Hello,

We sell game controllers to keen fighting-game players, and we need a wired arcade fight stick: a ball-top lever for the left hand and buttons for the right. There are eight attack buttons, plus four that repeat the lever's directions for the right hand. Four menu buttons sit away from the playing hands, and a player can lock them during a match. The lever must be able to act as the direction pad or as either analogue stick. We expect 3,000 a year, as a middle-priced product.

It is played on a lap or a table and travels in a bag 480 x 260 x 130 mm inside, with the lead off. It should weigh 3 to 4.5 kg, and it must not slide on a table when the ball is shoved with 15 N. The face should be glossy black. Homes, halls and car boots mean 0 to 40 °C.

A direction should register before the ball has moved 9 mm, diagonals included, at 1.5 to 3.5 N. A button should need no more than 1 N. Players are rough: allow 100 N sideways on the ball, 100 N on any one button, and 400 N from a palm on the middle of the attack buttons as someone gets up from the table.

Owners like to fit their own parts. Face buttons go in standard 30 mm holes and menu buttons in 24 mm holes, both +0.2/-0, in a panel 2 to 4 mm thick. Ball tops have an M6 thread. Our existing lead has a four-pin plug with an M12 x 1 locking ring at the stick's end and USB at the other. The host gives 5 V and at most 500 mA.

We have no factory of our own. We buy from general subcontractors for machining, plastics, castings, sheet metal, woodwork, electronics, printing and finishing, and from the usual component catalogues.

Regards

The designer's answer:

**What the hands do to it**

Three loads shape the stick. A 100 N shove on the ball acts on a long lever. A 100 N blow lands on one button. A 400 N palm lands on a panel that is mostly holes. The standard panel limit of 4 mm makes the last one hard, because the glossy face has to come out of the same 4 mm.

The mass has a floor as well as a ceiling. At 4.0 kg the stick presses on the table with 39 N, so resisting 15 N needs a friction coefficient of 0.38.

**A heavy case with a thin face**

A moulded ABS case is the first alternative. Its yield strength is about a sixth of mild steel's, it would need ballast to reach 3 kg, and 3,000 a year is few to carry so large a mould. A wooden case would have to be routed down to 4 mm round the buttons, which leaves weak strips between them.

I choose folded S235 steel, 1.9 mm thick, 425 x 218 x 53 mm, under a 1.5 mm black acrylic cover. The closest buttons are 33.4 mm apart, so 30.2 mm holes leave webs of 3.2 mm. Bending strength goes with thickness squared, so 1.5 mm sheet would have only 62 % of the webs' strength.

Two things help the webs. A steel angle, 176 mm long, is spot welded beside the button field. A 7 mm hex post stands amid the four middle buttons and carries the palm's load down to the bottom plate. I estimate that the webs start to yield at about 260 N without the post and 750 N with it, on a table.

The bottom plate is 1.21 mm steel and weighs 0.87 kg. In 1.9 mm it would weigh 0.5 kg more and use up the mass allowance.

**Buttons packed closer than a nut allows**

Threaded buttons with ring nuts are the obvious fixing. A nut with only a 2 mm wall round a 30 mm thread is 34 mm across, which is more than the 33.4 mm spacing. So the housings snap in.

Each face button's polycarbonate housing has a 33 mm rim above and two sprung prongs below. The prongs bend in 0.76 mm to pass the coated hole, over about 12 mm of length and 1.3 mm of thickness: 1.5 x 1.3 x 0.76 / 11.65² = 1.1 % strain. Their ramps grip stacks from 3.1 to 3.85 mm. Four crush ribs are about 0.1 mm tight in the coated steel and clear the acrylic, which could crack.

The plunger moves 3 mm and stops on the housing's floor. The bought switch has 4 mm of travel, with 0.5 mm spare at each end, so a blow never reaches its stop.

**A lever that centres itself**

The lever hangs from a welded bracket 9 mm deep, so no lever screws show on the face. The shaft tilts in an acetal ball pivot held in a nylon body. One spring, between a sliding seat and the actuator, does the centring: when the shaft tilts, the seat rocks on its rim and squeezes the spring.

The spring's rate is 1.25 N/mm and it is fitted 6.5 mm short, so it starts at 8.1 N. Where a switch closes, it gives 9.2 N x 9.3 mm / 58.7 mm = 1.46 N at the ball. The 1 N microswitch adds about 0.35 N, and friction comes on top.

The seat's hub is 11 mm long with 0.06 mm of play on the shaft. That leaves 0.06 / 11 x 58.7 = 0.3 mm at the ball.

**Stopping the hand before the switches**

Letting the microswitches stop the lever would save a piece, but a 100 N shove becomes 100 x 58.7 / 20.9 = 281 N at their buttons. A polycarbonate gate with a square opening takes it instead, as 100 x 58.7 / 25.2 = 233 N. It stops the shaft at 7.5 degrees, with a switch pressed 2.0 mm of its 2.5 mm. In the corners two switches close together, which gives eight directions from four switches.

The shaft sees 100 N x 58.7 mm / 32.8 mm³ = 179 MPa at the pivot, and 100 N x 16.4 mm / 9.56 mm³ = 172 MPa plus the pull of tightening in the relief under the ball's thread. Cold-drawn free-cutting steel yields near 400 MPa.

**Wiring and power**

Every switch has its own input on a USB controller board. A rocker on the left wall locks the menu buttons, and a three-position slide switch beside it assigns the lever. The four plugs have 4, 5, 10 and 13 ways, so a mix-up shows at once. An earth screw ties the case to ground.

**Making 3,000 a year**

Sheet-metal parts are laser cut, since their outlines need no tooling. The case is then folded on a press brake at one bend radius and powder coated after welding. Its flanges are notched, and its top is pierced opposite the flange nuts, so that the press can reach every clinch nut.

The cover is laser-cut acrylic with 5 mm holes for M4 screws. Over 20 K it grows 265 mm x 58e-6 x 20 = 0.31 mm more than the steel between the button field and the farthest screw. The holes allow 0.5 mm.

Small plastic parts are injection moulded with draft, and the pivot and seat are then reamed. The shaft is turned. The ball is solid phenolic round a brass insert, because ABS can't be moulded that thick. The pad and the dust washer are die cut.

Switches, socket, fasteners, post and spacers are bought.

**Order of assembly**

1. Press in nuts, standoffs and stud; weld bracket and stiffener; coat; screw on the post.
2. Lay on the cover, snap the face buttons through both sheets and the menu buttons into the rear wall, then tighten the cover screws, so that the buttons locate the cover.
3. Fit the side switches, earth screw and socket.
4. Build the lever as a unit, with damping grease on the pivot and a dry seat. Screw it in from below, then the main board, and connect the harness.
5. Add dust washer, shaft cover and ball, holding the shaft by the slot in its end.
6. Close the bottom and stick on the pad.

**Check against the brief**

- Bag, 480 x 260 x 130 mm: met, 432 x 229 x 117 mm over switches, socket and ball.
- Mass, 3 to 4.5 kg: met, 4.0 kg.
- No sliding at 15 N: to be tested; the foam pad must give a friction coefficient of 0.38.
- Glossy black face: met by the acrylic.
- 0 to 40 °C: met for the cover's growth.
- Registering within 9 mm: met straight, at 5.5 mm plus 0.3 mm of play at the seat and 0.2 mm at the actuator. Not shown on a diagonal, where 8.0 mm and the same play make 8.5 mm: the rest is only 0.13 mm at each switch, so its closing tolerance must be checked and the 0.8 mm gap before it narrowed to suit.
- Lever force, 1.5 to 3.5 N: to be tested; I expect 2.1 to 2.8 N with friction.
- Button force, 1 N: to be tested; the switch's spring is rated at 0.7 N, and the plunger's friction comes on top.
- 100 N on the ball: met for the shaft; the plastic parts are to be tested.
- 100 N on one button: to be tested; I estimate that the weakest webs yield at about 180 N.
- 400 N palm on a table: to be tested, estimated at 750 N. With nothing under the bottom plate the estimate falls to 345 N, but the palm load you describe comes on a table.
- Hole sizes: met in the coated steel, 30.08 and 24.08 mm, as long as the cut is within +0.1/-0 mm and the coat 0.05 to 0.1 mm thick. Missed in the acrylic, whose 30.6 mm holes spare it from the crush ribs.
- Panel, 2 to 4 mm: not shown at the rear wall, where 2.02 mm coated leaves 0.02 mm for the sheet's own tolerance; the sheet must be bought at 1.9 mm or more, to reach 2 mm under the thinnest coat of 0.05 mm. Met at the face, 1.5 + 2.02 = 3.52 mm coated, where a 2 mm cover would make it 4.02 mm and an owner's own buttons might snap in tightly. Threaded ones with ring nuts don't fit side by side: either the buttons move to over 34 mm apart, or you settle for snap-in ones. The thinner cover will crack more easily between the holes than a 2 mm one, so the palm test must cover it too.
- M6 ball and M12 x 1 lead: met in the threads; the socket's pin layout has yet to be matched to your plug.
- Supply, 500 mA: met, 0.5 W / 5 V = 100 mA.
- Direction buttons, menu lock and lever assignment: met in the switches and wiring; the controller's firmware, still to be written, must do the rest.
- Cost: not costed; subcontractors' quotes must show whether it suits a middle price.

Two weak spots remain. Nothing seals against a spilt drink; please say whether it must survive one, as the boards and switches would then need drip covers. And the released lever must not swing far enough to close the opposite switch; only friction and grease prevent that, so it needs a test.

Can you accept 30.6 mm holes in the cover, when the steel under it holds the buttons at your size?

design.py (build123d, millimetres) builds the pieces and their assembly, and ends with product, the parts list, where each made piece names the folder of its shop programs. Its other words: bodies: what moves as one, the first standing still; joins: how the copies of a body hold; joints: a tree, each at 0 in the pose drawn; holds_by: the pair that keeps a setting, or hand, or load; stops: copies that meet at the end of a range; loops: pins that close a linkage; followers: pushed along until they touch; springs: their two ends; cables: drawn only; order: each copy with the way it comes from, and how far; show: about six seconds of the product at work; along: threaded on before the wire is fixed; seat: steadied by a rider; yearly: how many are made in a year; spec: the ratings, loads, sizes and flows of such a product; turn: leaves its place by turning. Part 1 of 2:

FILE: design.py
"""Arcade fight stick: a ball-top lever and twelve buttons in a folded steel case under an acrylic cover.

Pieces are placed as the stick lies in use (x right, y to the rear, z up from the steel's top face)."""
from math import cos, radians, sqrt, tan

from build123d import *


# Case
WIDTH, DEPTH = 425, 218
HEIGHT = 53
STEEL, THIN_STEEL = 1.9, 1.21  # 14 gauge, for the narrow webs between the buttons, and 18 gauge; bent at one thickness
FLANGE, CORNER_GAP = 20, 0.4
STIFFENER_X, STIFFENER_L, STIFFENER_LEG = 130, 176, 15
COVER_T, COVER_INSET, COVER_R = 1.5, 1.5, 3  # cover and coated steel together stay under 4 mm, for owners' own buttons
PAD_T, PAD_INSET, PAD_HOLE = 3, 4, 11
M3_CLEAR, M4_CLEAR, M4_LOOSE, CLINCH_HOLE, STANDOFF_D, STUD_D = 3.4, 4.5, 5, 5.4, 4.2, 4
PUNCH_WAY = 10  # an opening opposite each clinch nut lets the press's punch through
COVER_XS, COVER_Y = (-186.5, 0, 186.5), 95
COVER_SCREWS = [(x, y) for y in (-COVER_Y, COVER_Y) for x in COVER_XS] + [(x, y) for x in (-200, 200) for y in (-47.5, 47.5)]
FLANGE_SCREWS = [(x, y) for y in (-96, 96) for x in (-170, -20, 170)]  # the middle pair stands clear of the cover's

# Layout of the face
LEVER_XY = (-60.5, 15.5)
LEVER_HOLE = 24
UPPER_ROW = [(9.5, 21.5), (42, 31), (75.5, 31.5), (109.5, 26.5)]
BLACK_BUTTONS = UPPER_ROW + [(x - 2.5, y - 34) for x, y in UPPER_ROW]
WHITE_BUTTONS = [(x + 8, y + 32.4) for x, y in UPPER_ROW[:3]] + [(9.5, -45.8)]
POST_XY = tuple((a + b) / 2 for a, b in zip(BLACK_BUTTONS[1], BLACK_BUTTONS[6]))  # amid the four middle buttons
POST_L, POST_FLATS, POST_TAP = 51, 7, 12  # a hex spacer that fills the case's height once it is coated
BOTTOM_SCREWS = FLANGE_SCREWS + [POST_XY]

# Layout of the rear and left walls
WALL_Z = -HEIGHT / 2
MENU_X = [80.5 + 35 * k for k in range(4)]
SOCKET_X, SOCKET_D, SOCKET_OUT = -180, 12, 10.5  # M12 x 1 circular connector
SOCKET_FLAT = 5.3  # from the axis; it takes the torque of the plug's ring
SOCKET_COLLAR, SOCKET_NUT = 2, (15, 3)
ROCKER_Y, ROCKER_CUT, ROCKER_R, ROCKER_THROW = 50.5, (19.4, 13.1), 7.7, 40
SIDE_PITCH, SELECTOR_Y = 28, -8
SIDE_SCREWS = [SELECTOR_Y + SIDE_PITCH * (k - 0.5) for k in range(3)]  # two hold the selector, the third earths the case
KNOB, SELECTOR_THROW = (7.5, 5), 3  # the knob's width and throw

# Buttons, from the face that the rim bears on
FACE_BUTTON, MENU_BUTTON, HOLE_PLAY = 30, 24, 0.2  # standard arcade button holes, with room for the coat
RIM_LAP, RIM_H, BUTTON_WALL = 1.5, 3.4, 2.3
CAP_Z, CAP_DOME, CAP_T, CAP_GAP = 6.2, 0.8, 2.2, 0.65
STROKE, FLOOR_Z, FLOOR_T, BARREL_PLAY = 3, -16, 1.8, 0.3
PRONG_W, PRONG_T, PRONG_ANGLE, SLIT, BARB = 6, 1.3, 45, 1.2, 0.7  # the prongs point between the neighbours
RAMP_H, RAMP_W, PRELOAD = 0.9, 0.6, 0.15  # each prong's ramp stays sprung against the hole's edge, on thin and thick panels
RIB_R, RIB_CRUSH, RIB_LEAD, COVER_PLAY = 0.6, 0.04, 3, 0.6  # four crush ribs grip the steel and clear the acrylic
RELIEF_TOP = 2  # the plunger is notched this high, so that the prongs can bend in while it is pressed
TONGUE_W, TONGUE_ROOT, SKIRT_T = 6, -4, 1.3
SWITCH_CUT, SWITCH_TOP, TAB_Z, TAB_X, CATCH_PLAY = (10.2, 7.2), -8, -28, 3, 0.15
STEM_D, STEM_TOP, STEM_SPARE = 4, -1, 0.5  # the switch has this much travel to spare at each end of the stroke
BASE_Z = FLOOR_Z - FLOOR_T
DRAFT, SKIRT_DRAFT = 0.6, 0.8
SLOPE = tan(radians(DRAFT))

# Lever bracket and mounting plate
BRACKET_W, BRACKET_L, BRACKET_H, BRACKET_FOOT, BRACKET_WINDOW = 64, 112, 9, 13, 50
PLATE_W, PLATE_L, PLATE_HOLE = 53, 95, 14
LEVER_SCREWS = [(x, y) for x in (-20, 20) for y in (-41.5, 41.5)]
BODY_SCREWS = [(x, y) for x in (-20.5, 20.5) for y in (-20.5, 20.5)]

# Lever, from the pivot's centre
TILT = 7.5
BODY_TOP, DECK_Z, DECK_T, DECK_W, BODY_W, BODY_WALL = 4, -6.5, 2, 62, 56, 1.9
PIVOT_R, PIVOT_TOP, SOCKET_PLAY, LIP_R = 7.5, 5.2, 0.1, 2
PIVOT_FOOT = 6  # the sphere runs on so far down that its edge never reaches the socket's lip
BORE, SHAFT_PLAY, COLLAR_FILLET = 7, 0.06, 0.5  # pivot and spring seat are reamed to a close running fit
SHAFT_D, UPPER_D, COLLAR_D, COLLAR_TOP, SHAFT_END = BORE - SHAFT_PLAY, 8, 9.4, 7.5, -32.5
THREAD_D, THREAD_L, RELIEF_D, RELIEF_W, CHAMFER, CENTRE_HOLE = 6, 10, 4.6, 2, 0.7, 1.2  # M6 ball thread
CLIP_Z, GROOVE_D, GROOVE_W, CLIP_T, SLOT = -29.5, 5, 0.75, 0.7, (1.2, 1.5)  # DIN 6799 size 5
THRUST_D, THRUST_BORE = 22, 12
SEAT_R, SEAT_T, SEAT_L, SEAT_HUB = 8.5, 1.6, 11, 9.5  # a long, close hub keeps the lever centred
SPRING_WIRE, SPRING_D, SPRING_COILS, SPRING_FREE, SPRING_FITTED = 0.9, 11.8, 4, 18.5, 12
ACTUATOR_R, ACTUATOR_TOP, ACTUATOR_FLOOR, ACTUATOR_BORE, NECK_R = 7.4, -15.5, 1.7, 7.1, 5.2
GATE_D, GATE_T, PEG_D, PILOT_D, WASHER_T = 58, 2.5, 3, 2.4, 0.5
BALL_D, BALL_CLEAR, DUST_D, DUST_T = 35, 24, 38, 1
BALL_FLAT, INSERT_D, INSERT_L, SLEEVE_D, SLEEVE_PLAY, DUST_HOLE = 12, 9, 16, 10.7, 0.5, 11.8
PIVOT_Z = -STEEL - BRACKET_H - STEEL - BODY_TOP
SHOULDER_Z = COVER_T + BALL_CLEAR - PIVOT_Z
SEAT_Z = DECK_Z - THIN_STEEL
SPRING_Z = SEAT_Z - SEAT_T - SPRING_FITTED
SEAT_TRAVEL = SEAT_Z - SEAT_L - SPRING_Z

# Lever switches: V-type miniature microswitches (27.8 x 15.9 x 10.3, holes at 22.2 x 10.3), in their board's frame
BOARD_T, SWITCH_BOARD_Z, SWITCH_BOARD_W, SWITCH_BOARD_HOLE = 1.6, -12, 60, 22
MICRO, MICRO_END, MICRO_GAP, MICRO_NOSE, PEG_HOLE = (15.9, 27.8, 10.3), 4.8, 0.8, 2.8, 3.1
PRETRAVEL, OVERTRAVEL = 1.2, 1.3  # the gate stops the lever after 2 mm of the switch's travel
MICRO_HOLES, MICRO_PINS, PIN_HOLE = [(2.8, 20.2), (13.1, -2)], [(17.4, 12), (9, 24.6)], 1.3
MICRO_AT = [Rot(0, 0, 90 * k) * Pos(ACTUATOR_R + MICRO_GAP + MICRO_NOSE, 0) for k in range(4)]
LEAD_TAB, LEAD_XY = (42, 8), (37, 14)  # the tab's far edge and near side, and pin 1 of its header
GATE_Z = SWITCH_BOARD_Z - BOARD_T - MICRO[2] - GATE_T
GATE_OPENING = 2 * (NECK_R / cos(radians(TILT)) - GATE_Z * tan(radians(TILT)))

# Main board; each header is (pin 1, signals), JST XH at 2.5 pitch, and no two take the same plug
MAIN_XY, MAIN_SIZE, STANDOFF_L, BOARD_HOLE, HEADER_PITCH = (-65, -65), (84, 46), 8, 3.2, 2.5
MAIN_SCREWS = [(x, y) for x in (-37.5, 37.5) for y in (-18.5, 18.5)]
HEADERS = {"usb": ((-28, -16), ["VBUS", "DM", "DP", "GND"]),
           "walls": ((-10, 16), ["LOCK", "MODE1", "MODE2", "M1", "M2", "M3", "M4", "GND", "GND", "GND"]),
           "lever": ((-28, 16), ["LEFT", "UP", "RIGHT", "DOWN", "GND"]),
           "face": ((-3, -16), [f"B{k}" for k in range(1, 13)] + ["GND"])}
SOCKET_PINS = [(-1.8, 1.8), (1.8, 1.8), (1.8, -1.8), (-1.8, -1.8)]

# Frames
FLIP = Rot(180, 0, 0)
POSE = Pos(0, 0, DEPTH / 2) * Rot(90, 0, 0)
LEVER = POSE * Pos(*LEVER_XY, PIVOT_Z)
SWITCH_BOARD = LEVER * Pos(0, 0, SWITCH_BOARD_Z) * FLIP
MAIN_BOARD = POSE * Pos(*MAIN_XY, -STANDOFF_L) * FLIP
REAR = Plane((0, DEPTH / 2, WALL_Z), x_dir=(1, 0, 0), z_dir=(0, 1, 0))
LEFT = Plane((-WIDTH / 2, 0, WALL_Z), x_dir=(0, 1, 0), z_dir=(-1, 0, 0))
UP, DOWN = (Align.CENTER, Align.CENTER, Align.MIN), (Align.CENTER, Align.CENTER, Align.MAX)


def on_switches(points):
    """Points of one microswitch, for all four, in the switch board's frame."""
    return [tuple((at * Pos(point)).position)[:2] for at in MICRO_AT for point in points]


# Each microswitch is located by pegs in one hole and screwed through the other; these places are in the lever's frame
PEGS, GATE_SCREWS = ([(x, -y) for x, y in on_switches([hole])] for hole in MICRO_HOLES)


def bore_radius(hole, z):
    return hole / 2 - BUTTON_WALL - (RIM_H - z) * SLOPE


def skirt_radius(hole, z):
    return hole / 2 - BUTTON_WALL - CAP_GAP + (CAP_Z - z) * tan(radians(SKIRT_DRAFT))


# Case

def make_case():
    t, x, y = STEEL, WIDTH / 2, DEPTH / 2
    with BuildPart() as case:
        with BuildSketch(Plane.YZ):  # control plate, long walls and their flanges
            with Locations((0, -HEIGHT / 2)):
                RectangleRounded(DEPTH, HEIGHT, 2 * t)
                RectangleRounded(DEPTH - 2 * t, HEIGHT - 2 * t, t, mode=Mode.SUBTRACT)
            with Locations((0, -HEIGHT)):
                Rectangle(DEPTH - 2 * FLANGE, 4 * t, mode=Mode.SUBTRACT)
        extrude(amount=x - 2 * t, both=True)
        with BuildSketch(Plane.XZ):  # short walls
            with Locations((0, -HEIGHT)):
                RectangleRounded(WIDTH, 2 * HEIGHT, 2 * t)
                RectangleRounded(WIDTH - 2 * t, 2 * (HEIGHT - t), t, mode=Mode.SUBTRACT)
                Rectangle(WIDTH, HEIGHT, align=(Align.CENTER, Align.MAX), mode=Mode.SUBTRACT)
        extrude(amount=y - 2 * t, both=True)
        with BuildSketch(REAR, REAR.offset(t - DEPTH)):  # the walls run on into the corners, and their seams stay open
            RectangleRounded(WIDTH, HEIGHT - 4 * t, 1)
        extrude(amount=-t)
        with Locations((x - t / 2, 0, -2 * t), (t / 2 - x, 0, -2 * t)):
            Box(t, 2 * (y - t - CORNER_GAP), HEIGHT - 2 * t, align=DOWN)
        with BuildSketch():
            with Locations(*BLACK_BUTTONS, *WHITE_BUTTONS):
                Circle((FACE_BUTTON + HOLE_PLAY) / 2)
            with Locations(LEVER_XY):
                Circle(LEVER_HOLE / 2)
            with Locations(*COVER_SCREWS):
                Circle(CLINCH_HOLE / 2)
            with Locations(MAIN_XY), Locations(*MAIN_SCREWS):
                Circle(STANDOFF_D / 2)
            with Locations(POST_XY):
                Circle(STUD_D / 2)
            with Locations(*FLANGE_SCREWS):  # the cover hides these
                Circle(PUNCH_WAY / 2)
        extrude(amount=-t, mode=Mode.SUBTRACT)
        with BuildSketch(Plane.XY.offset(-HEIGHT)):
            with Locations(*FLANGE_SCREWS):
                Circle(CLINCH_HOLE / 2)
            with Locations(*[(screw_x, 0) for screw_x in COVER_XS]):  # notches both flanges opposite the cover's nuts
                SlotCenterToCenter(2 * COVER_Y, PUNCH_WAY, rotation=90)
        extrude(amount=t, mode=Mode.SUBTRACT)
        with BuildSketch(REAR):
            with Locations(*[(menu_x, 0) for menu_x in MENU_X]):
                Circle((MENU_BUTTON + HOLE_PLAY) / 2)
            with Locations((SOCKET_X, 0)):
                Circle(SOCKET_D / 2 + HOLE_PLAY)
                with Locations((SOCKET_FLAT + HOLE_PLAY, 0)):
                    Rectangle(SOCKET_D, SOCKET_D, align=(Align.MIN, Align.CENTER), mode=Mode.SUBTRACT)
        extrude(amount=-t, mode=Mode.SUBTRACT)
        with BuildSketch(LEFT):
            with Locations((ROCKER_Y, 0)):
                RectangleRounded(*ROCKER_CUT, 0.3)
            with Locations((SELECTOR_Y, 0)):
                RectangleRounded(KNOB[0] + 2 * SELECTOR_THROW + 1, KNOB[1] + 1, 0.8)
            with Locations(*[(screw_y, 0) for screw_y in SIDE_SCREWS]):
                Circle(M3_CLEAR / 2)
        extrude(amount=-t, mode=Mode.SUBTRACT)
    return case.part


def make_cover():
    with BuildPart() as cover:
        with BuildSketch():
            RectangleRounded(WIDTH - 2 * COVER_INSET, DEPTH - 2 * COVER_INSET, COVER_R)
            with Locations(*BLACK_BUTTONS, *WHITE_BUTTONS):
                Circle((FACE_BUTTON + COVER_PLAY) / 2, mode=Mode.SUBTRACT)
                # notches let the prongs pass without loading the acrylic
                RectangleRounded(FACE_BUTTON + 2 * (HOLE_PLAY + BARB), PRONG_W + 1, 0.5, PRONG_ANGLE, mode=Mode.SUBTRACT)
            with Locations(LEVER_XY):
                Circle(LEVER_HOLE / 2, mode=Mode.SUBTRACT)
            with Locations(*COVER_SCREWS):
                Circle(M4_LOOSE / 2, mode=Mode.SUBTRACT)
        extrude(amount=COVER_T)
    return cover.part


def make_bottom_plate():
    with BuildPart() as plate:
        with BuildSketch():
            RectangleRounded(WIDTH - STEEL, DEPTH - STEEL, COVER_R)
            with Locations(*BOTTOM_SCREWS):
                Circle(M4_LOOSE / 2, mode=Mode.SUBTRACT)
        extrude(amount=THIN_STEEL)
    return plate.part


def make_pad():
    with BuildPart() as pad:
        with BuildSketch():
            RectangleRounded(WIDTH - 2 * PAD_INSET, DEPTH - 2 * PAD_INSET, COVER_R)
            with Locations(*BOTTOM_SCREWS):
                Circle(PAD_HOLE / 2, mode=Mode.SUBTRACT)
        extrude(amount=PAD_T)
    return pad.part


def make_lever_bracket():  # a hat section whose feet are spot welded under the control plate
    t, x, toe = THIN_STEEL, BRACKET_W / 2, BRACKET_W / 2 + BRACKET_FOOT
    right, radii = [(x, 0), (x, BRACKET_H - t), (toe, BRACKET_H - t), (toe, BRACKET_H), (x - t, BRACKET_H), (x - t, t)], [2 * t, t, 0, 0, 2 * t, t]
    with BuildPart() as bracket:
        with BuildSketch(Plane.XZ):
            with BuildLine():
                FilletPolyline(*right, *[(-u, v) for u, v in right[::-1]], radius=radii + radii[::-1], close=True)
            make_face()
        extrude(amount=BRACKET_L / 2, both=True)
        with BuildSketch():
            RectangleRounded(BRACKET_WINDOW, BRACKET_WINDOW, 3)
            with Locations(*LEVER_SCREWS):
                Circle(CLINCH_HOLE / 2)
        extrude(amount=t, mode=Mode.SUBTRACT)
    return bracket.part


def make_stiffener():  # an angle, spot welded beside the buttons, that relieves the webs between them
    t, leg = THIN_STEEL, STIFFENER_LEG
    with BuildPart() as stiffener:
        with BuildSketch(Plane.XZ):
            with BuildLine():
                FilletPolyline((0, 0), (leg, 0), (leg, -t), (t, -t), (t, -leg), (0, -leg), radius=[2 * t, 0, 0, t, 0, 0], close=True)
            make_face()
        extrude(amount=STIFFENER_L / 2, both=True)
    return stiffener.part


# Lever

def make_mounting_plate():  # its centre hole is smaller than the pivot, which it keeps in the socket
    with BuildPart() as plate:
        with BuildSketch():
            RectangleRounded(PLATE_W, PLATE_L, 4)
            Circle(PLATE_HOLE / 2, mode=Mode.SUBTRACT)
            with Locations(*LEVER_SCREWS):
                Circle(M4_CLEAR / 2, mode=Mode.SUBTRACT)
            with Locations(*BODY_SCREWS):
                Circle(M3_CLEAR / 2, mode=Mode.SUBTRACT)
        extrude(amount=STEEL)
    return plate.part


def make_lever_body():
    deck_top, socket_r, throat = DECK_Z + DECK_T, PIVOT_R + SOCKET_PLAY, THRUST_BORE / 2 - 0.2
    rise, post = BODY_TOP - deck_top, DECK_Z - SWITCH_BOARD_Z
    with BuildPart() as body:
        with BuildSketch(Plane.XY.offset(DECK_Z)):
            RectangleRounded(DECK_W, DECK_W, 5)
        extrude(amount=DECK_T)
        with BuildSketch(Plane.XY.offset(deck_top)):  # wall
            RectangleRounded(BODY_W, BODY_W, 4)
            RectangleRounded(BODY_W - 2 * BODY_WALL, BODY_W - 2 * BODY_WALL, 4 - BODY_WALL, mode=Mode.SUBTRACT)
        extrude(amount=rise, taper=DRAFT)
        for angle in (45, 135):  # diagonal ribs
            with BuildSketch(Plane.XY.offset(deck_top)):
                Rectangle(sqrt(2) * (BODY_W - 2.4 * BODY_WALL), 1.4, rotation=angle)
            extrude(amount=rise, taper=DRAFT)
        with BuildSketch(Plane.XY.offset(deck_top)):  # socket tower and screw bosses
            Circle(socket_r + BODY_WALL)
            with Locations(*BODY_SCREWS):
                Circle(3.3)
        extrude(amount=rise, taper=DRAFT)
        roots = body.edges().filter_by_position(Axis.Z, deck_top - 0.01, deck_top + 0.01)
        fillet([edge for edge in roots if max(abs(edge.center().X), abs(edge.center().Y)) < BODY_W / 2 + 0.1], 0.4)
        with Locations(Pos(0, 0, deck_top)), Locations(*BODY_SCREWS):
            Cone(PILOT_D / 2 - rise * SLOPE, PILOT_D / 2, rise, align=UP, mode=Mode.SUBTRACT)
        Sphere(socket_r, mode=Mode.SUBTRACT)
        Cone(socket_r, socket_r + BODY_TOP * SLOPE, BODY_TOP, align=UP, mode=Mode.SUBTRACT)
        Cylinder(throat, -DECK_Z, align=DOWN, mode=Mode.SUBTRACT)
        fillet(body.edges().sort_by_distance((0, throat, -sqrt(socket_r ** 2 - throat ** 2)))[0], LIP_R)  # the pivot bears just above this lip
        with BuildSketch(Plane.XY.offset(DECK_Z)):  # ring that centres the thrust washer
            Circle(THRUST_D / 2 + 1.6)
            Circle(THRUST_D / 2 + 0.2, mode=Mode.SUBTRACT)
        extrude(amount=-1)
        with Locations(Pos(0, 0, SWITCH_BOARD_Z)), Locations(*PEGS):  # cored posts; their pegs locate board and switches
            Cone(2.6, 2.7, post, align=UP)
            Cone(PEG_D / 2 - 0.08, PEG_D / 2, 7, align=DOWN)
            with Locations((0, 0, DECK_T)):
                Cone(1, 1.1, post, align=UP, mode=Mode.SUBTRACT)
        with Locations(Pos(0, 0, SWITCH_BOARD_Z)), Locations(*GATE_SCREWS):  # screw posts, open at both ends
            Cone(3.2, 3.3, post, align=UP)
            Cone(PILOT_D / 2, PILOT_D / 2 - (post + DECK_T) * SLOPE, post + DECK_T, align=UP, mode=Mode.SUBTRACT)
    return body.part


def make_pivot():
    with BuildPart() as pivot:
        Sphere(PIVOT_R)
        with Locations((0, 0, PIVOT_TOP)):
            Cylinder(PIVOT_R - 0.1, PIVOT_TOP + PIVOT_FOOT, align=DOWN, mode=Mode.INTERSECT)  # keeps the parting line off the socket
            CounterSinkHole(BORE / 2, BORE / 2 + COLLAR_FILLET, counter_sink_angle=90)
    return pivot.part


def make_shaft():  # collar, clip groove and ball thread
    low, up, collar, thread = SHAFT_D / 2, UPPER_D / 2, COLLAR_D / 2, THREAD_D / 2
    tip, relief = SHOULDER_Z + THREAD_L, SHOULDER_Z + RELIEF_W
    with BuildPart() as shaft:
        with BuildSketch(Plane.XZ) as section:
            Polygon((0, SHAFT_END), (low - CHAMFER, SHAFT_END), (low, SHAFT_END + CHAMFER), (low, CLIP_Z - GROOVE_W),
                    (GROOVE_D / 2, CLIP_Z - GROOVE_W), (GROOVE_D / 2, CLIP_Z), (low, CLIP_Z), (low, PIVOT_TOP),
                    (collar, PIVOT_TOP), (collar, COLLAR_TOP), (up, COLLAR_TOP), (up, SHOULDER_Z), (RELIEF_D / 2, SHOULDER_Z),
                    (RELIEF_D / 2, relief), (thread, relief), (thread, tip - CHAMFER), (thread - CHAMFER, tip),
                    (CENTRE_HOLE * tan(radians(30)), tip), (0, tip - CENTRE_HOLE), align=None)
            fillet(section.vertices().sort_by_distance((low, PIVOT_TOP))[0], COLLAR_FILLET)
        revolve(axis=Axis.Z)
        with Locations((0, 0, SHAFT_END)):  # a screwdriver holds the shaft while the ball is tightened
            Box(SHAFT_D, *SLOT, align=UP, mode=Mode.SUBTRACT)
    return shaft.part


def make_thrust_washer():
    with BuildPart() as washer:
        with BuildSketch():
            Circle(THRUST_D / 2)
            Circle(THRUST_BORE / 2, mode=Mode.SUBTRACT)
        extrude(amount=THIN_STEEL)
    return washer.part


def make_spring_seat():  # rocks on its rim when the shaft tilts; its hub meets the actuator when the ball is pulled
    bore, hub = BORE / 2, SEAT_HUB / 2
    with BuildPart() as seat:
        with BuildSketch(Plane.XZ):
            Polygon((bore, 0), (SEAT_R, 0), (SEAT_R, -SEAT_T), (hub + 0.1, -SEAT_T), (hub, -SEAT_L), (bore, -SEAT_L), align=None)
        revolve(axis=Axis.Z)
    return seat.part


def make_spring():
    with BuildPart() as spring:
        Cylinder(SPRING_D / 2, SPRING_FITTED, align=UP)
        Cylinder(SPRING_D / 2 - SPRING_WIRE, SPRING_FITTED, align=UP, mode=Mode.SUBTRACT)
    return spring.part

def make_actuator():  # the cup presses the switches, the neck meets the gate
    cup, floor = SPRING_D / 2 + 0.2, SPRING_Z - ACTUATOR_FLOOR
    with BuildPart() as actuator:
        with BuildSketch(Plane.XZ) as section:
            Polygon((ACTUATOR_BORE / 2, CLIP_Z), (NECK_R + (CLIP_Z - GATE_Z) * SLOPE, CLIP_Z), (NECK_R + (floor - GATE_Z) * SLOPE, floor),
                    (ACTUATOR_R, floor), (ACTUATOR_R + (ACTUATOR_TOP - floor) * SLOPE, ACTUATOR_TOP), (cup + 0.1, ACTUATOR_TOP),
                    (cup, SPRING_Z), (ACTUATOR_BORE / 2 + (SPRING_Z - CLIP_Z) * SLOPE, SPRING_Z), align=None)
            fillet([section.vertices().sort_by_distance(corner)[0] for corner in ((NECK_R, floor), (cup, SPRING_Z))], 0.4)
        revolve(axis=Axis.Z)
    return actuator.part


def make_gate():  # its square opening stops the lever, and slopes so that the actuator's neck lies flat on it
    with BuildPart() as gate:
        with BuildSketch():
            Circle(GATE_D / 2)
            with Locations(*GATE_SCREWS):
                Circle(M3_CLEAR / 2, mode=Mode.SUBTRACT)
        extrude(amount=GATE_T)
        with BuildSketch():
            RectangleRounded(GATE_OPENING, GATE_OPENING, NECK_R - 1)
        extrude(amount=GATE_T, taper=TILT - DRAFT, mode=Mode.SUBTRACT)
        with Locations(Pos(0, 0, GATE_T)), Locations(*PEGS):  # pegs centre it on the switches
            Cone(PEG_D / 2, PEG_D / 2 - 0.05, 4, align=UP)
    return gate.part


def make_switch_board():
    half = SWITCH_BOARD_W / 2
    with BuildPart() as board:
        with BuildSketch() as outline:
            Polygon((-half, -half), (half, -half), (half, LEAD_TAB[1]), LEAD_TAB, (LEAD_TAB[0], half), (-half, half), align=None)
            fillet(outline.vertices(), 2)
            Circle(SWITCH_BOARD_HOLE / 2, mode=Mode.SUBTRACT)
            with Locations(*on_switches(MICRO_HOLES)):
                Circle(PEG_HOLE / 2, mode=Mode.SUBTRACT)
            with Locations(*on_switches(MICRO_PINS)):
                Circle(PIN_HOLE / 2, mode=Mode.SUBTRACT)
        extrude(amount=BOARD_T)
    return board.part


def make_shaft_cover():
    length = SHOULDER_Z - COLLAR_TOP - SLEEVE_PLAY
    with BuildPart() as sleeve:
        Cone(SLEEVE_D / 2, SLEEVE_D / 2 + length * SLOPE, length, align=UP)
        Cone(UPPER_D / 2 + 0.1, UPPER_D / 2 + 0.1 + length * SLOPE, length, align=UP, mode=Mode.SUBTRACT)
    return sleeve.part


def make_dust_washer():
    with BuildPart() as washer:
        with BuildSketch():
            Circle(DUST_D / 2)
            Circle(DUST_HOLE / 2, mode=Mode.SUBTRACT)
        extrude(amount=DUST_T)
    return washer.part


def make_ball():  # solid phenolic, since ABS can't be moulded this thick
    with BuildPart() as ball:
        with Locations((0, 0, sqrt(BALL_D ** 2 - BALL_FLAT ** 2) / 2)):
            Sphere(BALL_D / 2)
        split(bisect_by=Plane.XY)
        Cylinder(INSERT_D / 2, INSERT_L, align=UP, mode=Mode.SUBTRACT)
    return ball.part


# Buttons

def make_button_housing(hole=FACE_BUTTON, grip=COVER_T + STEEL):
    barrel, rim, edge = (hole - BARREL_PLAY) / 2, hole / 2 + RIM_LAP, (hole + HOLE_PLAY) / 2
    top, low, ramp = RAMP_H / 2 - grip, -RAMP_H / 2 - grip, edge + PRELOAD
    foot, tip = bore_radius(hole, FLOOR_Z), bore_radius(hole, top)
    with BuildPart() as prongs:  # the ramp draws the rim down, and the land below it bears a hard pull
        with BuildSketch(Plane.XZ):
            Polygon((foot, FLOOR_Z), (foot + PRONG_T, FLOOR_Z), (tip + PRONG_T, low - 5), (edge + BARB, low - 0.5), (edge + BARB, low),
                    (ramp + RAMP_W / 2, low), (ramp - RAMP_W / 2, top), (tip, top), align=None)
        revolve(axis=Axis.Z)
        Box(2 * hole, PRONG_W, -FLOOR_Z, align=DOWN, mode=Mode.INTERSECT)
    with BuildPart() as slots:  # for the plunger's tongues
        with Locations((0, 0, FLOOR_Z)):
            Cone(bore_radius(hole, BASE_Z), foot, FLOOR_T, align=DOWN)
            Box(TONGUE_W + 0.8, hole, FLOOR_T, align=DOWN, mode=Mode.INTERSECT)
            Box(hole, 2 * (foot - 3), FLOOR_T, align=DOWN, mode=Mode.SUBTRACT)
    with BuildPart() as housing:
        with BuildSketch(Plane.XZ) as section:
            Polygon((0, BASE_Z), (barrel + BASE_Z * SLOPE, BASE_Z), (barrel, 0), (rim, 0), (rim - 0.1, RIM_H), (bore_radius(hole, RIM_H), RIM_H),
                    (foot, FLOOR_Z), (0, FLOOR_Z), align=None)
            fillet(section.vertices().sort_by_distance((rim, RIM_H))[0], 2.4)
            fillet(section.vertices().sort_by_distance((foot, RIM_H))[0], 0.4)
        revolve(axis=Axis.Z)
        Box(2 * hole, PRONG_W + 2 * SLIT, -FLOOR_Z, align=DOWN, mode=Mode.SUBTRACT)
        add(prongs.part)
        with Locations((0, 0, low)), PolarLocations(edge + RIB_CRUSH - RIB_R, 4, start_angle=45):  # crush ribs
            root = RIB_R - (STEEL + RAMP_H / 2) * SLOPE
            Cone(root, root - low * SLOPE, -low, align=UP)
            Cone(0.1, root, RIB_LEAD, align=DOWN)
        add(slots.part, mode=Mode.SUBTRACT)
        with Locations((0, 0, FLOOR_Z)):
            Box(*SWITCH_CUT, FLOOR_T, align=DOWN, mode=Mode.SUBTRACT)
    return housing.part


def make_plunger(hole=FACE_BUTTON):
    cap, hook, tip = skirt_radius(hole, CAP_Z), skirt_radius(hole, BASE_Z), BASE_Z - 2.5
    skirt_z, barb, under = FLOOR_Z + STROKE, bore_radius(hole, BASE_Z) + BARB, CAP_Z + CAP_DOME - CAP_T
    side = TONGUE_W / 2
    with BuildPart() as plunger:
        with BuildSketch(Plane.XZ) as section:
            with BuildLine():
                TangentArc((0, CAP_Z + CAP_DOME), (cap, CAP_Z), tangent=(1, 0))
                Polyline((cap, CAP_Z), (hook, BASE_Z), (barb, BASE_Z), (barb, BASE_Z - 0.5), (hook - 0.4, tip), (hook - SKIRT_T, tip),
                         (cap - SKIRT_T, under), (0, under), (0, CAP_Z + CAP_DOME))
            make_face()
            fillet(section.vertices().sort_by_distance((cap, CAP_Z))[0], 1.2)
            fillet(section.vertices().sort_by_distance((cap - SKIRT_T, under))[0], 0.6)
        revolve(axis=Axis.Z)
        with BuildSketch(Plane.XZ):  # leaves two hooked tongues, and four feet that end the stroke
            Polygon((side - 0.1, tip), (hole, tip), (hole, skirt_z), (side + SLIT + 0.2, skirt_z), (side + SLIT + 0.1, TONGUE_ROOT),
                    (side + 0.1, TONGUE_ROOT), align=None)
            mirror(about=Plane.YZ)
        extrude(amount=hole, both=True, mode=Mode.SUBTRACT)
        with BuildSketch(Plane.YZ), Locations((0, skirt_z)):  # room for the housing's prongs to bend in
            Trapezoid(PRONG_W + 2 * SLIT, RELIEF_TOP - skirt_z, 89, align=(Align.CENTER, Align.MIN))
        extrude(amount=hole, both=True, mode=Mode.SUBTRACT)
        with BuildSketch(Plane((0, 0, under), z_dir=(0, 0, -1))):  # crossed ribs bear on the switch's stem
            for angle in (0, 90):
                Rectangle(STEM_D + 3, SKIRT_T, rotation=angle)
        extrude(amount=under - STEM_TOP, taper=DRAFT)
    return plunger.part


def make_menu_housing():
    return make_button_housing(MENU_BUTTON, STEEL)


def make_menu_plunger():
    return make_plunger(MENU_BUTTON)


def make_main_board():
    with BuildPart() as board:
        with BuildSketch():
            RectangleRounded(*MAIN_SIZE, 3)
            with Locations(*MAIN_SCREWS):
                Circle(BOARD_HOLE / 2, mode=Mode.SUBTRACT)
        extrude(amount=BOARD_T)
    return board.part


# Bought parts

def make_ring(outside, bore, height):
    with BuildPart() as ring:
        Cylinder(outside / 2, height, align=UP)
        Cylinder(bore / 2, height, align=UP, mode=Mode.SUBTRACT)
    return ring.part


def make_screw(d, length, head_d, head_h, key):
    with BuildPart() as screw:
        with BuildSketch(Plane.XZ):
            with BuildLine():
                Polyline((0.39 * d, head_h), (0, head_h), (0, -length), (d / 2, -length), (d / 2, 0), (head_d / 2, 0), (head_d / 2, 0.15 * head_h))
                RadiusArc((0.39 * d, head_h), (head_d / 2, 0.15 * head_h), 0.55 * head_d)
            make_face()
        revolve(axis=Axis.Z)
        with BuildSketch(Plane.XY.offset(head_h)):
            RegularPolygon(key / 2, 6, major_radius=False)
        extrude(amount=-0.6 * head_h, mode=Mode.SUBTRACT)
    return screw.part


def make_nut(d, flats, height):
    with BuildPart() as nut:
        with BuildSketch():
            RegularPolygon(flats / 2, 6, major_radius=False)
            Circle(d / 2, mode=Mode.SUBTRACT)
        extrude(amount=height)
    return nut.part


def make_clinch_nut():
    with BuildPart() as nut:
        Cylinder(7.9 / 2, 2, align=UP)
        Cylinder(CLINCH_HOLE / 2, 0.9, align=DOWN)
        Cylinder(2, 4, mode=Mode.SUBTRACT)
    return nut.part


def make_post():  # carries a leaning hand from the button field down to the bottom plate
    with BuildPart() as post:
        with BuildSketch():
            RegularPolygon(POST_FLATS / 2, 6, major_radius=False)
        extrude(amount=POST_L)
        with Locations((0, 0, 0), (0, 0, POST_L - POST_TAP)):
            Cylinder(STUD_D / 2, POST_TAP, align=UP, mode=Mode.SUBTRACT)
    return post.part


def make_stud():  # its flush head is left out
    with BuildPart() as stud:
        Cylinder(STUD_D / 2, 10, align=UP)
    return stud.part


def make_e_clip():
    with BuildPart() as clip:
        with BuildSketch():
            Circle(5.5)
            Circle(GROOVE_D / 2, mode=Mode.SUBTRACT)
            Rectangle(6, 4.1, align=(Align.MIN, Align.CENTER), mode=Mode.SUBTRACT)
        extrude(amount=CLIP_T)
    return clip.part


def make_insert():  # its knurl is left out
    with BuildPart() as insert:
        Cylinder(INSERT_D / 2, INSERT_L, align=UP)
        Cylinder(THREAD_D / 2, THREAD_L + 2, align=UP, mode=Mode.SUBTRACT)
    return insert.part


def make_button_switch():
    length, width = (size - 0.2 for size in SWITCH_CUT)
    with BuildPart() as switch:
        with Locations((0, 0, FLOOR_Z)):
            Box(length + 1.6, width + 1.6, SWITCH_TOP - FLOOR_Z, align=UP)
            Box(length, width, 6, align=DOWN)
        with BuildSketch(Plane.XZ), Locations((0, BASE_Z - CATCH_PLAY)):  # snap catches
            Trapezoid(length + 1.2, 2.5, 75, rotation=180, align=(Align.CENTER, Align.MIN))
        extrude(amount=1.5, both=True)
        with Locations((-TAB_X, 0, TAB_Z), (TAB_X, 0, TAB_Z)):
            Box(0.5, 2.8, 7, align=UP)
        with Locations((0, 0, SWITCH_TOP)):
            Cylinder(STEM_D / 2 + 0.1, 2 + STROKE + STEM_SPARE, align=DOWN, mode=Mode.SUBTRACT)
    return switch.part


def make_switch_stem():
    with BuildPart() as stem:
        with Locations((0, 0, STEM_TOP)):
            Cylinder(STEM_D / 2, STEM_TOP - SWITCH_TOP + 2, align=DOWN)
    return stem.part


def make_microswitch():
    with BuildPart() as switch:
        with BuildSketch():
            with Locations((0, -MICRO_END)):
                RectangleRounded(*MICRO[:2], 2, align=Align.MIN)
            with Locations(*MICRO_HOLES):
                Circle(PEG_HOLE / 2, mode=Mode.SUBTRACT)
        extrude(amount=MICRO[2])
        with Locations(*[(x, y, 3) for x, y in MICRO_PINS]):  # terminals, bent down through the board
            Box(4, 4, 0.5, align=DOWN)
            Cylinder(0.55, 3 + BOARD_T + 1.2, align=DOWN)
        with Locations((0, 0, MICRO[2] / 2)):
            Box(11, 3, 4.4, mode=Mode.SUBTRACT)
    return switch.part


def make_microswitch_button():
    with BuildPart() as button:
        with BuildSketch(Plane.XY.offset(MICRO[2] / 2)), Locations((-MICRO_NOSE, 0)):
            RectangleRounded(MICRO_NOSE + 2.7, 2.8, 0.5, align=(Align.MIN, Align.CENTER))
        extrude(amount=2.1, both=True)
    return button.part


def make_rocker_switch():
    length, width = (size - 0.4 for size in ROCKER_CUT)
    with BuildPart() as switch:
        Box(21, 15, 2, align=UP)
        fillet(switch.edges().filter_by(Axis.Z), 1)
        Box(length, width, 11, align=DOWN)
        with BuildSketch(Plane.XZ):  # sprung catches, whose ramps bear on the cut-out's edge
            Polygon((0, 0.3 - STEEL), (0, -8), (length / 2, -8), (length / 2 + 0.8, -0.9 - STEEL), (length / 2, 0.3 - STEEL), align=None)
            mirror(about=Plane.YZ)
        extrude(amount=2.5, both=True)
        with Locations((-3.5, 0, -11), (3.5, 0, -11)):
            Box(0.8, 4.8, 6, align=DOWN)
        Cylinder(ROCKER_R + 0.15, 10.3, rotation=(90, 0, 0), mode=Mode.SUBTRACT)
    return switch.part


def make_rocker_paddle():
    with BuildPart() as paddle:
        with BuildSketch(Plane.XZ):
            Circle(ROCKER_R)
            with PolarLocations(34, 1, start_angle=90 - ROCKER_THROW / 2):
                Circle(30, mode=Mode.SUBTRACT)
        extrude(amount=5, both=True)
    return paddle.part


def make_slide_switch():  # assigns the lever to pad or stick
    with BuildPart() as switch:
        Box(SIDE_PITCH + 7, 12, 3, align=DOWN)
        Box(21, 12, 10, align=DOWN)
        with GridLocations(6, 0, 3, 1):
            Box(0.5, 2.8, 15, align=DOWN)
        Box(KNOB[0] + 2 * SELECTOR_THROW, KNOB[1] + 0.2, 4, align=DOWN, mode=Mode.SUBTRACT)
        with GridLocations(SIDE_PITCH, 0, 2, 1):
            Cylinder(1.5, 3, align=DOWN, mode=Mode.SUBTRACT)
    return switch.part


def make_slide_knob():
    with BuildPart() as knob:
        with Locations((0, 0, -3.95)):
            Box(*KNOB, 4.8 + STEEL, align=UP)
        fillet(knob.edges().group_by(Axis.Z)[-1], 0.5)
    return knob.part


def make_earth_lug():
    with BuildPart() as lug:
        with BuildSketch():
            Circle(3)
            Rectangle(3.6, 11, align=(Align.CENTER, Align.MIN))
            Circle(1.6, mode=Mode.SUBTRACT)
        extrude(amount=0.6)
    return lug.part


def make_socket():
    with BuildPart() as socket:
        Cylinder(SOCKET_D / 2, 2 * SOCKET_OUT)
        with Locations((SOCKET_FLAT + SOCKET_D / 2, 0)):
            Box(SOCKET_D, SOCKET_D, SOCKET_OUT, align=DOWN, mode=Mode.SUBTRACT)
        Cylinder(7.5, SOCKET_COLLAR, align=UP)
        chamfer(socket.edges().group_by(Axis.Z)[-1], 0.4)
        with Locations((0, 0, SOCKET_COLLAR)):
            Cylinder(4.8, SOCKET_OUT, align=UP, mode=Mode.SUBTRACT)
        with Locations((0, 0, -SOCKET_OUT - 4)), Locations(*SOCKET_PINS):
            Cylinder(0.5, 2 * SOCKET_OUT + 3, align=UP)
    return socket.part


# Places
FACE_AT = [POSE * Pos(x, y, COVER_T) * Rot(0, 0, PRONG_ANGLE) for x, y in BLACK_BUTTONS + WHITE_BUTTONS]
MENU_AT = [POSE * REAR.location * Pos(x, 0) for x in MENU_X]
BUTTON_AT = FACE_AT + MENU_AT
MICROSWITCH_AT = [SWITCH_BOARD * at * Pos(0, 0, BOARD_T) for at in MICRO_AT]
SIDE, DUST_WASHER = POSE * LEFT.location, POSE * Pos(*LEVER_XY, COVER_T)
SOCKET, ROCKER, SELECTOR = POSE * REAR.location * Pos(SOCKET_X, 0), SIDE * Pos(ROCKER_Y, 0), SIDE * Pos(SELECTOR_Y, 0, -STEEL)
EARTH = SIDE * Pos(SIDE_SCREWS[-1], 0, -STEEL) * FLIP
UNDER_GATE = [LEVER * Pos(x, y, GATE_Z) * FLIP for x, y in GATE_SCREWS]
BRACKET, BOTTOM = POSE * Pos(*LEVER_XY, -STEEL - BRACKET_H), POSE * Pos(0, 0, -HEIGHT - THIN_STEEL)
CLINCH_AT = ([POSE * Pos(x, y, -STEEL) * FLIP for x, y in COVER_SCREWS] + [POSE * Pos(x, y, STEEL - HEIGHT) for x, y in FLANGE_SCREWS]
             + [BRACKET * Pos(x, y, THIN_STEEL) for x, y in LEVER_SCREWS])

if __name__ == "__main__":
    housing, plunger, menu_housing, menu_plunger = make_button_housing(), make_plunger(), make_menu_housing(), make_menu_plunger()
    button_switch, stem, microswitch, micro_button = make_button_switch(), make_switch_stem(), make_microswitch(), make_microswitch_button()
    m4_screw, cover_screw = (make_screw(4, length, 7.6, 2.2, 2.5) for length in (6, 8))
    m3_screw, earth_screw = (make_screw(3, length, 5.7, 1.65, 2) for length in (6, 8))
    body_screw, gate_screw = (make_screw(2.9, length, 5.5, 2.4, 1.8) for length in (9.5, 22))
    clinch_nut, standoff, gate_washer = make_clinch_nut(), make_ring(STANDOFF_D, 3, STANDOFF_L), make_ring(7, 3.2, WASHER_T)
    assembly = Compound(children=[
        POSE * make_case(),  # Case-1
        POSE * make_cover(),  # Cover-1
        BRACKET * make_lever_bracket(),  # Lever bracket-1
        POSE * Pos(STIFFENER_X, 0, -STEEL) * make_stiffener(),  # Stiffener-1
        POSE * Pos(*POST_XY) * FLIP * make_stud(),  # Post stud-1
        POSE * Pos(*POST_XY, -STEEL) * FLIP * make_post(),  # Post-1
        BOTTOM * make_bottom_plate(),  # Bottom plate-1
        BOTTOM * Pos(0, 0, -PAD_T) * make_pad(),  # Pad-1
        *[at * clinch_nut for at in CLINCH_AT],  # Clinch nut
        *[POSE * Pos(x, y, COVER_T) * cover_screw for x, y in COVER_SCREWS],  # Cover screw
        *[BOTTOM * Pos(x, y) * FLIP * m4_screw for x, y in BOTTOM_SCREWS],  # Bottom screw
        *[LEVER * Pos(x, y, BODY_TOP) * FLIP * m4_screw for x, y in LEVER_SCREWS],  # Lever screw
        LEVER * Pos(0, 0, BODY_TOP) * make_mounting_plate(),  # Mounting plate-1
        *[LEVER * Pos(x, y, BODY_TOP + STEEL) * body_screw for x, y in BODY_SCREWS],  # Body screw
        LEVER * make_lever_body(),  # Lever body-1
        LEVER * make_pivot(),  # Pivot-1
        LEVER * make_shaft(),  # Shaft-1
        LEVER * Pos(0, 0, SEAT_Z) * make_thrust_washer(),  # Thrust washer-1
        LEVER * Pos(0, 0, SEAT_Z) * make_spring_seat(),  # Spring seat-1
        LEVER * Pos(0, 0, SPRING_Z) * make_spring(),  # Spring-1
        LEVER * make_actuator(),  # Actuator-1
        LEVER * Pos(0, 0, CLIP_Z - CLIP_T) * make_e_clip(),  # E-clip-1
        SWITCH_BOARD * make_switch_board(),  # Switch board-1
        *[at * microswitch for at in MICROSWITCH_AT],  # Microswitch
        *[at * micro_button for at in MICROSWITCH_AT],  # Microswitch button
        LEVER * Pos(0, 0, GATE_Z) * make_gate(),  # Gate-1
        *[at * gate_washer for at in UNDER_GATE],  # Gate washer
        *[at * Pos(0, 0, WASHER_T) * gate_screw for at in UNDER_GATE],  # Gate screw
        LEVER * Pos(0, 0, COLLAR_TOP) * make_shaft_cover(),  # Shaft cover-1
        DUST_WASHER * make_dust_washer(),  # Dust washer-1
        LEVER * Pos(0, 0, SHOULDER_Z) * make_ball(),  # Ball-1
        LEVER * Pos(0, 0, SHOULDER_Z) * make_insert(),  # Ball insert-1
        *[at * housing for at in FACE_AT[:len(BLACK_BUTTONS)]],  # Black housing
        *[at * housing for at in FACE_AT[len(BLACK_BUTTONS):]],  # White housing
        *[at * plunger for at in FACE_AT],  # Plunger
        *[at * menu_housing for at in MENU_AT],  # Menu housing
        *[at * menu_plunger for at in MENU_AT],  # Menu plunger
        *[at * button_switch for at in BUTTON_AT],  # Button switch
        *[at * stem for at in BUTTON_AT],  # Switch stem
        ROCKER * make_rocker_switch(),  # Rocker switch-1
        ROCKER * make_rocker_paddle(),  # Rocker paddle-1
        SELECTOR * make_slide_switch(),  # Slide switch-1
        SELECTOR * make_slide_knob(),  # Slide knob-1

        *[SIDE * Pos(y, 0) * m3_screw for y in SIDE_SCREWS[:2]],  # Side screw

        SIDE * Pos(SIDE_SCREWS[-1], 0) * earth_screw,  # Earth screw-1
        EARTH * make_earth_lug(),  # Earth lug-1
        EARTH * Pos(0, 0, 0.6) * make_nut(3, 5.5, 4),  # Earth nut-1
        SOCKET * make_socket(),  # Socket-1
        SOCKET * Pos(0, 0, -STEEL) * FLIP * make_nut(SOCKET_D, *SOCKET_NUT),  # Socket nut-1
        MAIN_BOARD * make_main_board(),  # Main board-1
        *[MAIN_BOARD * Pos(x, y, -STANDOFF_L) * standoff for x, y in MAIN_SCREWS],  # Standoff
        *[MAIN_BOARD * Pos(x, y, BOARD_T) * m3_screw for x, y in MAIN_SCREWS],  # Board screw
    ])


def spot(frame, x=0, y=0, z=0):
    return [round(v, 3) for v in (frame * Pos(x, y, z)).position]


def way(frame, x=0, y=0, z=0):
    return [round(v, 3) for v in (frame * Pos(x, y, z)).position - frame.position]


def copies(name, last, first=1):
    return [f"{name}-{k}" for k in range(first, last + 1)]


def put(names, direction, travel=30):
    return {"put": names, "from": direction, "travel": travel}


def made(folder, material, finish):
    return {"folder": folder, "material": material, "finish": finish}


def unit(name, finish, grams, material="PA6", **more):
    return {"bought": name, "finish": finish, "material": material, "grams": grams, **more}


def thread(male, d, pitch, start, end, x=0):
    return {"male": male, "d": d, "pitch": pitch, "from": [x, 0, start], "to": [x, 0, end]}


def terminal(frame, x, y, z, out):
    """A wire's end, and a point on its straight way out."""
    return [spot(frame, x, y, z), spot(frame, x, y, z + out)]


def header(name, pin):
    (x, y), signals = HEADERS[name]
    return terminal(MAIN_BOARD, x + pin % len(signals) * HEADER_PITCH, y, BOARD_T, 18)


def wire(colour, start, end, *ties):
    points = start + [spot(POSE, x, y, LOOM_Z) for x, y in ties] + end[::-1]
    heading = [list((Vector(b) - Vector(a)).normalized()) for a, b in zip(points[:1] + points, points[1:] + points[-1:])]
    return {"d": 1.3, "finish": f"{colour} plastic", "through": [["case", *station] for station in zip(points, heading)]}


ABOVE, BELOW, RIGHTWARD, LEFTWARD = way(POSE, z=1), way(POSE, z=-1), way(POSE, x=1), way(POSE, x=-1)
REARWARD, FORWARD = way(POSE, y=1), way(POSE, y=-1)
HOUSINGS = copies("Black housing", 8) + copies("White housing", 4) + copies("Menu housing", 4)
PLUNGERS = copies("Plunger", 12) + copies("Menu plunger", 4)
BUTTONS = list(zip(range(1, 17), BUTTON_AT, HOUSINGS, PLUNGERS))
BUTTON_SWITCH = "snap-in push-button switch, normally open, spring return 0.7 N, 4 mm travel, closes at 2 mm, 2.8 mm tabs, 12 V 0.1 A"
MICROSWITCH = f"V-type miniature microswitch, pin plunger, spring return 1 N, closes at {PRETRAVEL} mm, {OVERTRAVEL} mm overtravel, PCB terminals, 30 V 0.1 A"
ROCKER_SWITCH = "snap-in rocker switch 21 x 15 for panels of 1.6 to 2.5 mm, on-off, 250 V 6 A"
SLIDE_SWITCH = "panel slide switch, on-off-on with detents, low knob, 30 V 0.5 A"

# Harness: a signal wire from each switch, and chained grounds
# Its push-on terminals (flag type on the menu buttons), its plugs and the ties that bundle it are left out
LOOM_Z, FACE_TIE, MENU_TIES, SIDE_TIE, COLOURS = -40, (-10, -50), [(140, 45), (110, -75)], (-130, -55), ["red", "white", "green", "blue", "black"]
POST_TIES = {k: [(POST_XY[0] + 5, POST_XY[1] - 5)] for k in (2, 3, 10)}  # the wires that pass the post are tied to it
SIGNAL, GROUND = ([terminal(at, x, 0, TAB_Z, -8) for at in BUTTON_AT] for x in (TAB_X, -TAB_X))
ROCKER_TABS = [terminal(ROCKER, x, 0, -17, -8) for x in (3.5, -3.5)]
SELECTOR_TABS = [terminal(SELECTOR, x, 0, -15, -8) for x in (-6, 6, 0)]
HARNESS = [
    *[wire(COLOURS[k % 4], SIGNAL[k], header("face", k), *POST_TIES.get(k, []), FACE_TIE) for k in range(12)],
    *[wire(COLOURS[k], SIGNAL[12 + k], header("walls", 3 + k), *MENU_TIES) for k in range(4)],
    *[wire("black", GROUND[k], GROUND[k + 1]) for k in (*range(11), 12, 13, 14)],
    wire("black", GROUND[11], header("face", -1), FACE_TIE),
    wire("black", GROUND[15], header("walls", -1), *MENU_TIES),
    *[wire(COLOURS[k], terminal(SWITCH_BOARD, LEAD_XY[0], LEAD_XY[1] + k * HEADER_PITCH, BOARD_T, 13), header("lever", k), (-35, -35)) for k in range(5)],
    *[wire(colour, terminal(SOCKET, *SOCKET_PINS[k], -SOCKET_OUT - 4, -12), header("usb", k), (-130, -20))
      for k, colour in enumerate(["red", "white", "green", "black"])],
    *[wire(colour, tab, header("walls", k), SIDE_TIE)
      for k, colour, tab in zip((0, 1, 2, 7, 8), ["red", "white", "blue", "black", "green"], [ROCKER_TABS[0], *SELECTOR_TABS, terminal(EARTH, 0, 10, 0.6, 12)])],
    wire("black", ROCKER_TABS[1], SELECTOR_TABS[2]),
]

product = {
    "name": "Arcade fight stick",
    "yearly": 3000,
    "pieces": {
        "Case": made("case", "mild steel S235", "black paint"),  # the painted pieces are deburred and powder coated
        "Cover": made("cover", "acrylic", "#050505 plastic"),
        "Lever bracket": made("lever_bracket", "steel DC01", "black paint"),
        "Stiffener": made("stiffener", "steel DC01", "black paint"),
        "Bottom plate": made("bottom_plate", "steel DC01", "black paint"),
        "Pad": made("pad", "foam", "black rubber"),  # closed-cell rubber foam
        "Mounting plate": made("mounting_plate", "mild steel S235", "zinc steel"),
        "Lever body": made("lever_body", "PA6", "black plastic"),
        "Pivot": made("pivot", "acetal (POM)", "white plastic"),
        "Shaft": made("shaft", "free-cutting steel 11SMnPb30", "nickel") | {"threads": [
            thread(True, THREAD_D, 1, SHOULDER_Z + RELIEF_W, SHOULDER_Z + THREAD_L)]},
        "Thrust washer": made("thrust_washer", "stainless steel 304", "stainless steel"),
        "Spring seat": made("spring_seat", "acetal (POM)", "black plastic"),
        "Spring": made("spring", "spring steel", "blackened steel"),  # phosphated
        "Actuator": made("actuator", "acetal (POM)", "black plastic"),
        "Switch board": made("switch_board", "FR4", "green plastic"),  # the green of both boards is solder mask
        "Gate": made("gate", "PC", "clear"),
        "Shaft cover": made("shaft_cover", "ABS", "black plastic"),
        "Dust washer": made("dust_washer", "ABS", "#242424 plastic"),
        "Ball": made("ball", "bakelite", "black plastic"),
        "Black housing": made("button_housing", "PC", "black plastic"),
        "White housing": made("button_housing", "PC", "white plastic"),
        "Plunger": made("plunger", "PC", "black plastic"),
        "Menu housing": made("menu_housing", "PC", "white plastic"),
        "Menu plunger": made("menu_plunger", "PC", "white plastic"),
        "Main board": made("main_board", "FR4", "green plastic"),
        "Clinch nut": {"bought": "CLINCH M4"},
        "Standoff": {"bought": "STANDOFF M3x8"},
        "Post stud": {"bought": "STUD M4x10"},
        "Post": unit(f"hex spacer M4 x {POST_L}, female both ends", "zinc steel", 15, "free-cutting steel 11SMnPb30",
                     threads=[thread(False, STUD_D, 0.7, 0, POST_TAP), thread(False, STUD_D, 0.7, POST_L, POST_L - POST_TAP)]),
        "Cover screw": {"bought": "ISO7380 M4x8", "finish": "blackened steel"},
        "Bottom screw": {"bought": "ISO7380 M4x6", "finish": "blackened steel"},
        "Lever screw": {"bought": "ISO7380 M4x6", "finish": "blackened steel"},
        "Side screw": {"bought": "ISO7380 M3x6", "finish": "blackened steel"},
        "Board screw": {"bought": "ISO7380 M3x6", "finish": "blackened steel"},
        "Earth screw": {"bought": "ISO7380 M3x8", "finish": "blackened steel"},
        "Body screw": {"bought": "TAPPING 2.9x9.5"},
        "Gate screw": {"bought": "TAPPING 2.9x22"},
        "Gate washer": {"bought": "ISO7089 M3"},
        "E-clip": {"bought": "DIN6799 5"},
        "Earth nut": {"bought": "ISO10511 M3"},
        "Socket nut": unit("panel nut M12 x 1, supplied with the connector", "nickel", 2, "brass C360", threads=[thread(False, SOCKET_D, 1, 0, SOCKET_NUT[1])]),
        "Earth lug": unit("ring terminal for M3", "tin", 0.3, "brass C260"),
        "Ball insert": unit("knurled mould-in insert M6, closed end, 9 x 16", "brass", 5, "brass C360", threads=[thread(False, THREAD_D, 1, 0, THREAD_L + 2)]),
        "Socket": unit("4-pin circular panel connector with one flat, M12 x 1 for its nut and for the lead's ring, 5 V USB inlet", "chrome", 8, "zinc",
                       threads=[thread(True, SOCKET_D, 1, 0, -SOCKET_OUT)]),
        "Button switch": unit(BUTTON_SWITCH, "black plastic", 1.5),
        "Switch stem": unit(BUTTON_SWITCH, "white plastic", 0.1),
        "Microswitch": unit(MICROSWITCH, "black plastic", 6),
        "Microswitch button": unit(MICROSWITCH, "red plastic", 0.1),
        "Rocker switch": unit(ROCKER_SWITCH, "black plastic", 4),
        "Rocker paddle": unit(ROCKER_SWITCH, "black plastic", 1),
        "Slide switch": unit(SLIDE_SWITCH, "zinc steel", 6, "steel DC01", threads=[thread(False, 3, 0.5, 0, -3, x) for x in (-SIDE_PITCH / 2, SIDE_PITCH / 2)]),
        "Slide knob": unit(SLIDE_SWITCH, "black plastic", 0.3),
    },
    "bodies": {
        "case": ["Case-1"],
        # Pivot, actuator, spring and shaft cover tilt with the shaft, but are free to turn on it
        "stick": ["Shaft-1", "Pivot-1", "Actuator-1", "E-clip-1", "Spring-1", "Shaft cover-1", "Ball-1", "Ball insert-1"],
        "seat": ["Spring seat-1"],
        "washer": ["Dust washer-1"],
        "rocker": ["Rocker paddle-1"],
        "selector": ["Slide knob-1"],
        **{f"direction {k}": [f"Microswitch button-{k}"] for k in range(1, 5)},
        **{f"button {k}": [plunger] for k, _, _, plunger in BUTTONS},
        **{f"stem {k}": [f"Switch stem-{k}"] for k, *_ in BUTTONS},
    },
    "joins": [
        ["Lever bracket-1", "Case-1", "weld"],  # three spot welds on each foot
        ["Stiffener-1", "Case-1", "weld"],  # five spot welds
        ["Pad-1", "Bottom plate-1", "glue"],  # self-adhesive
        ["Ball-1", "Ball insert-1", "overmould"],
        ["Ball insert-1", "Shaft-1", "glue"],  # removable thread locker
        ["Rocker switch-1", "Case-1", "snap"],
        *[[name, "Case-1", "press"] for name in copies("Clinch nut", 16) + copies("Standoff", 4) + ["Post stud-1"]],
        *[[name, "Lever bracket-1", "press"] for name in copies("Clinch nut", 20, 17)],
        *[[name, "Switch board-1", "solder"] for name in copies("Microswitch", 4)],
        *[[housing, "Case-1", "snap"] for housing in HOUSINGS],
        *[[plunger, housing, "snap"] for _, _, housing, plunger in BUTTONS],  # it snaps in, then slides: the hooks are only its upper stop
        *[[f"Button switch-{k}", housing, "snap"] for k, _, housing, _ in BUTTONS],
    ],
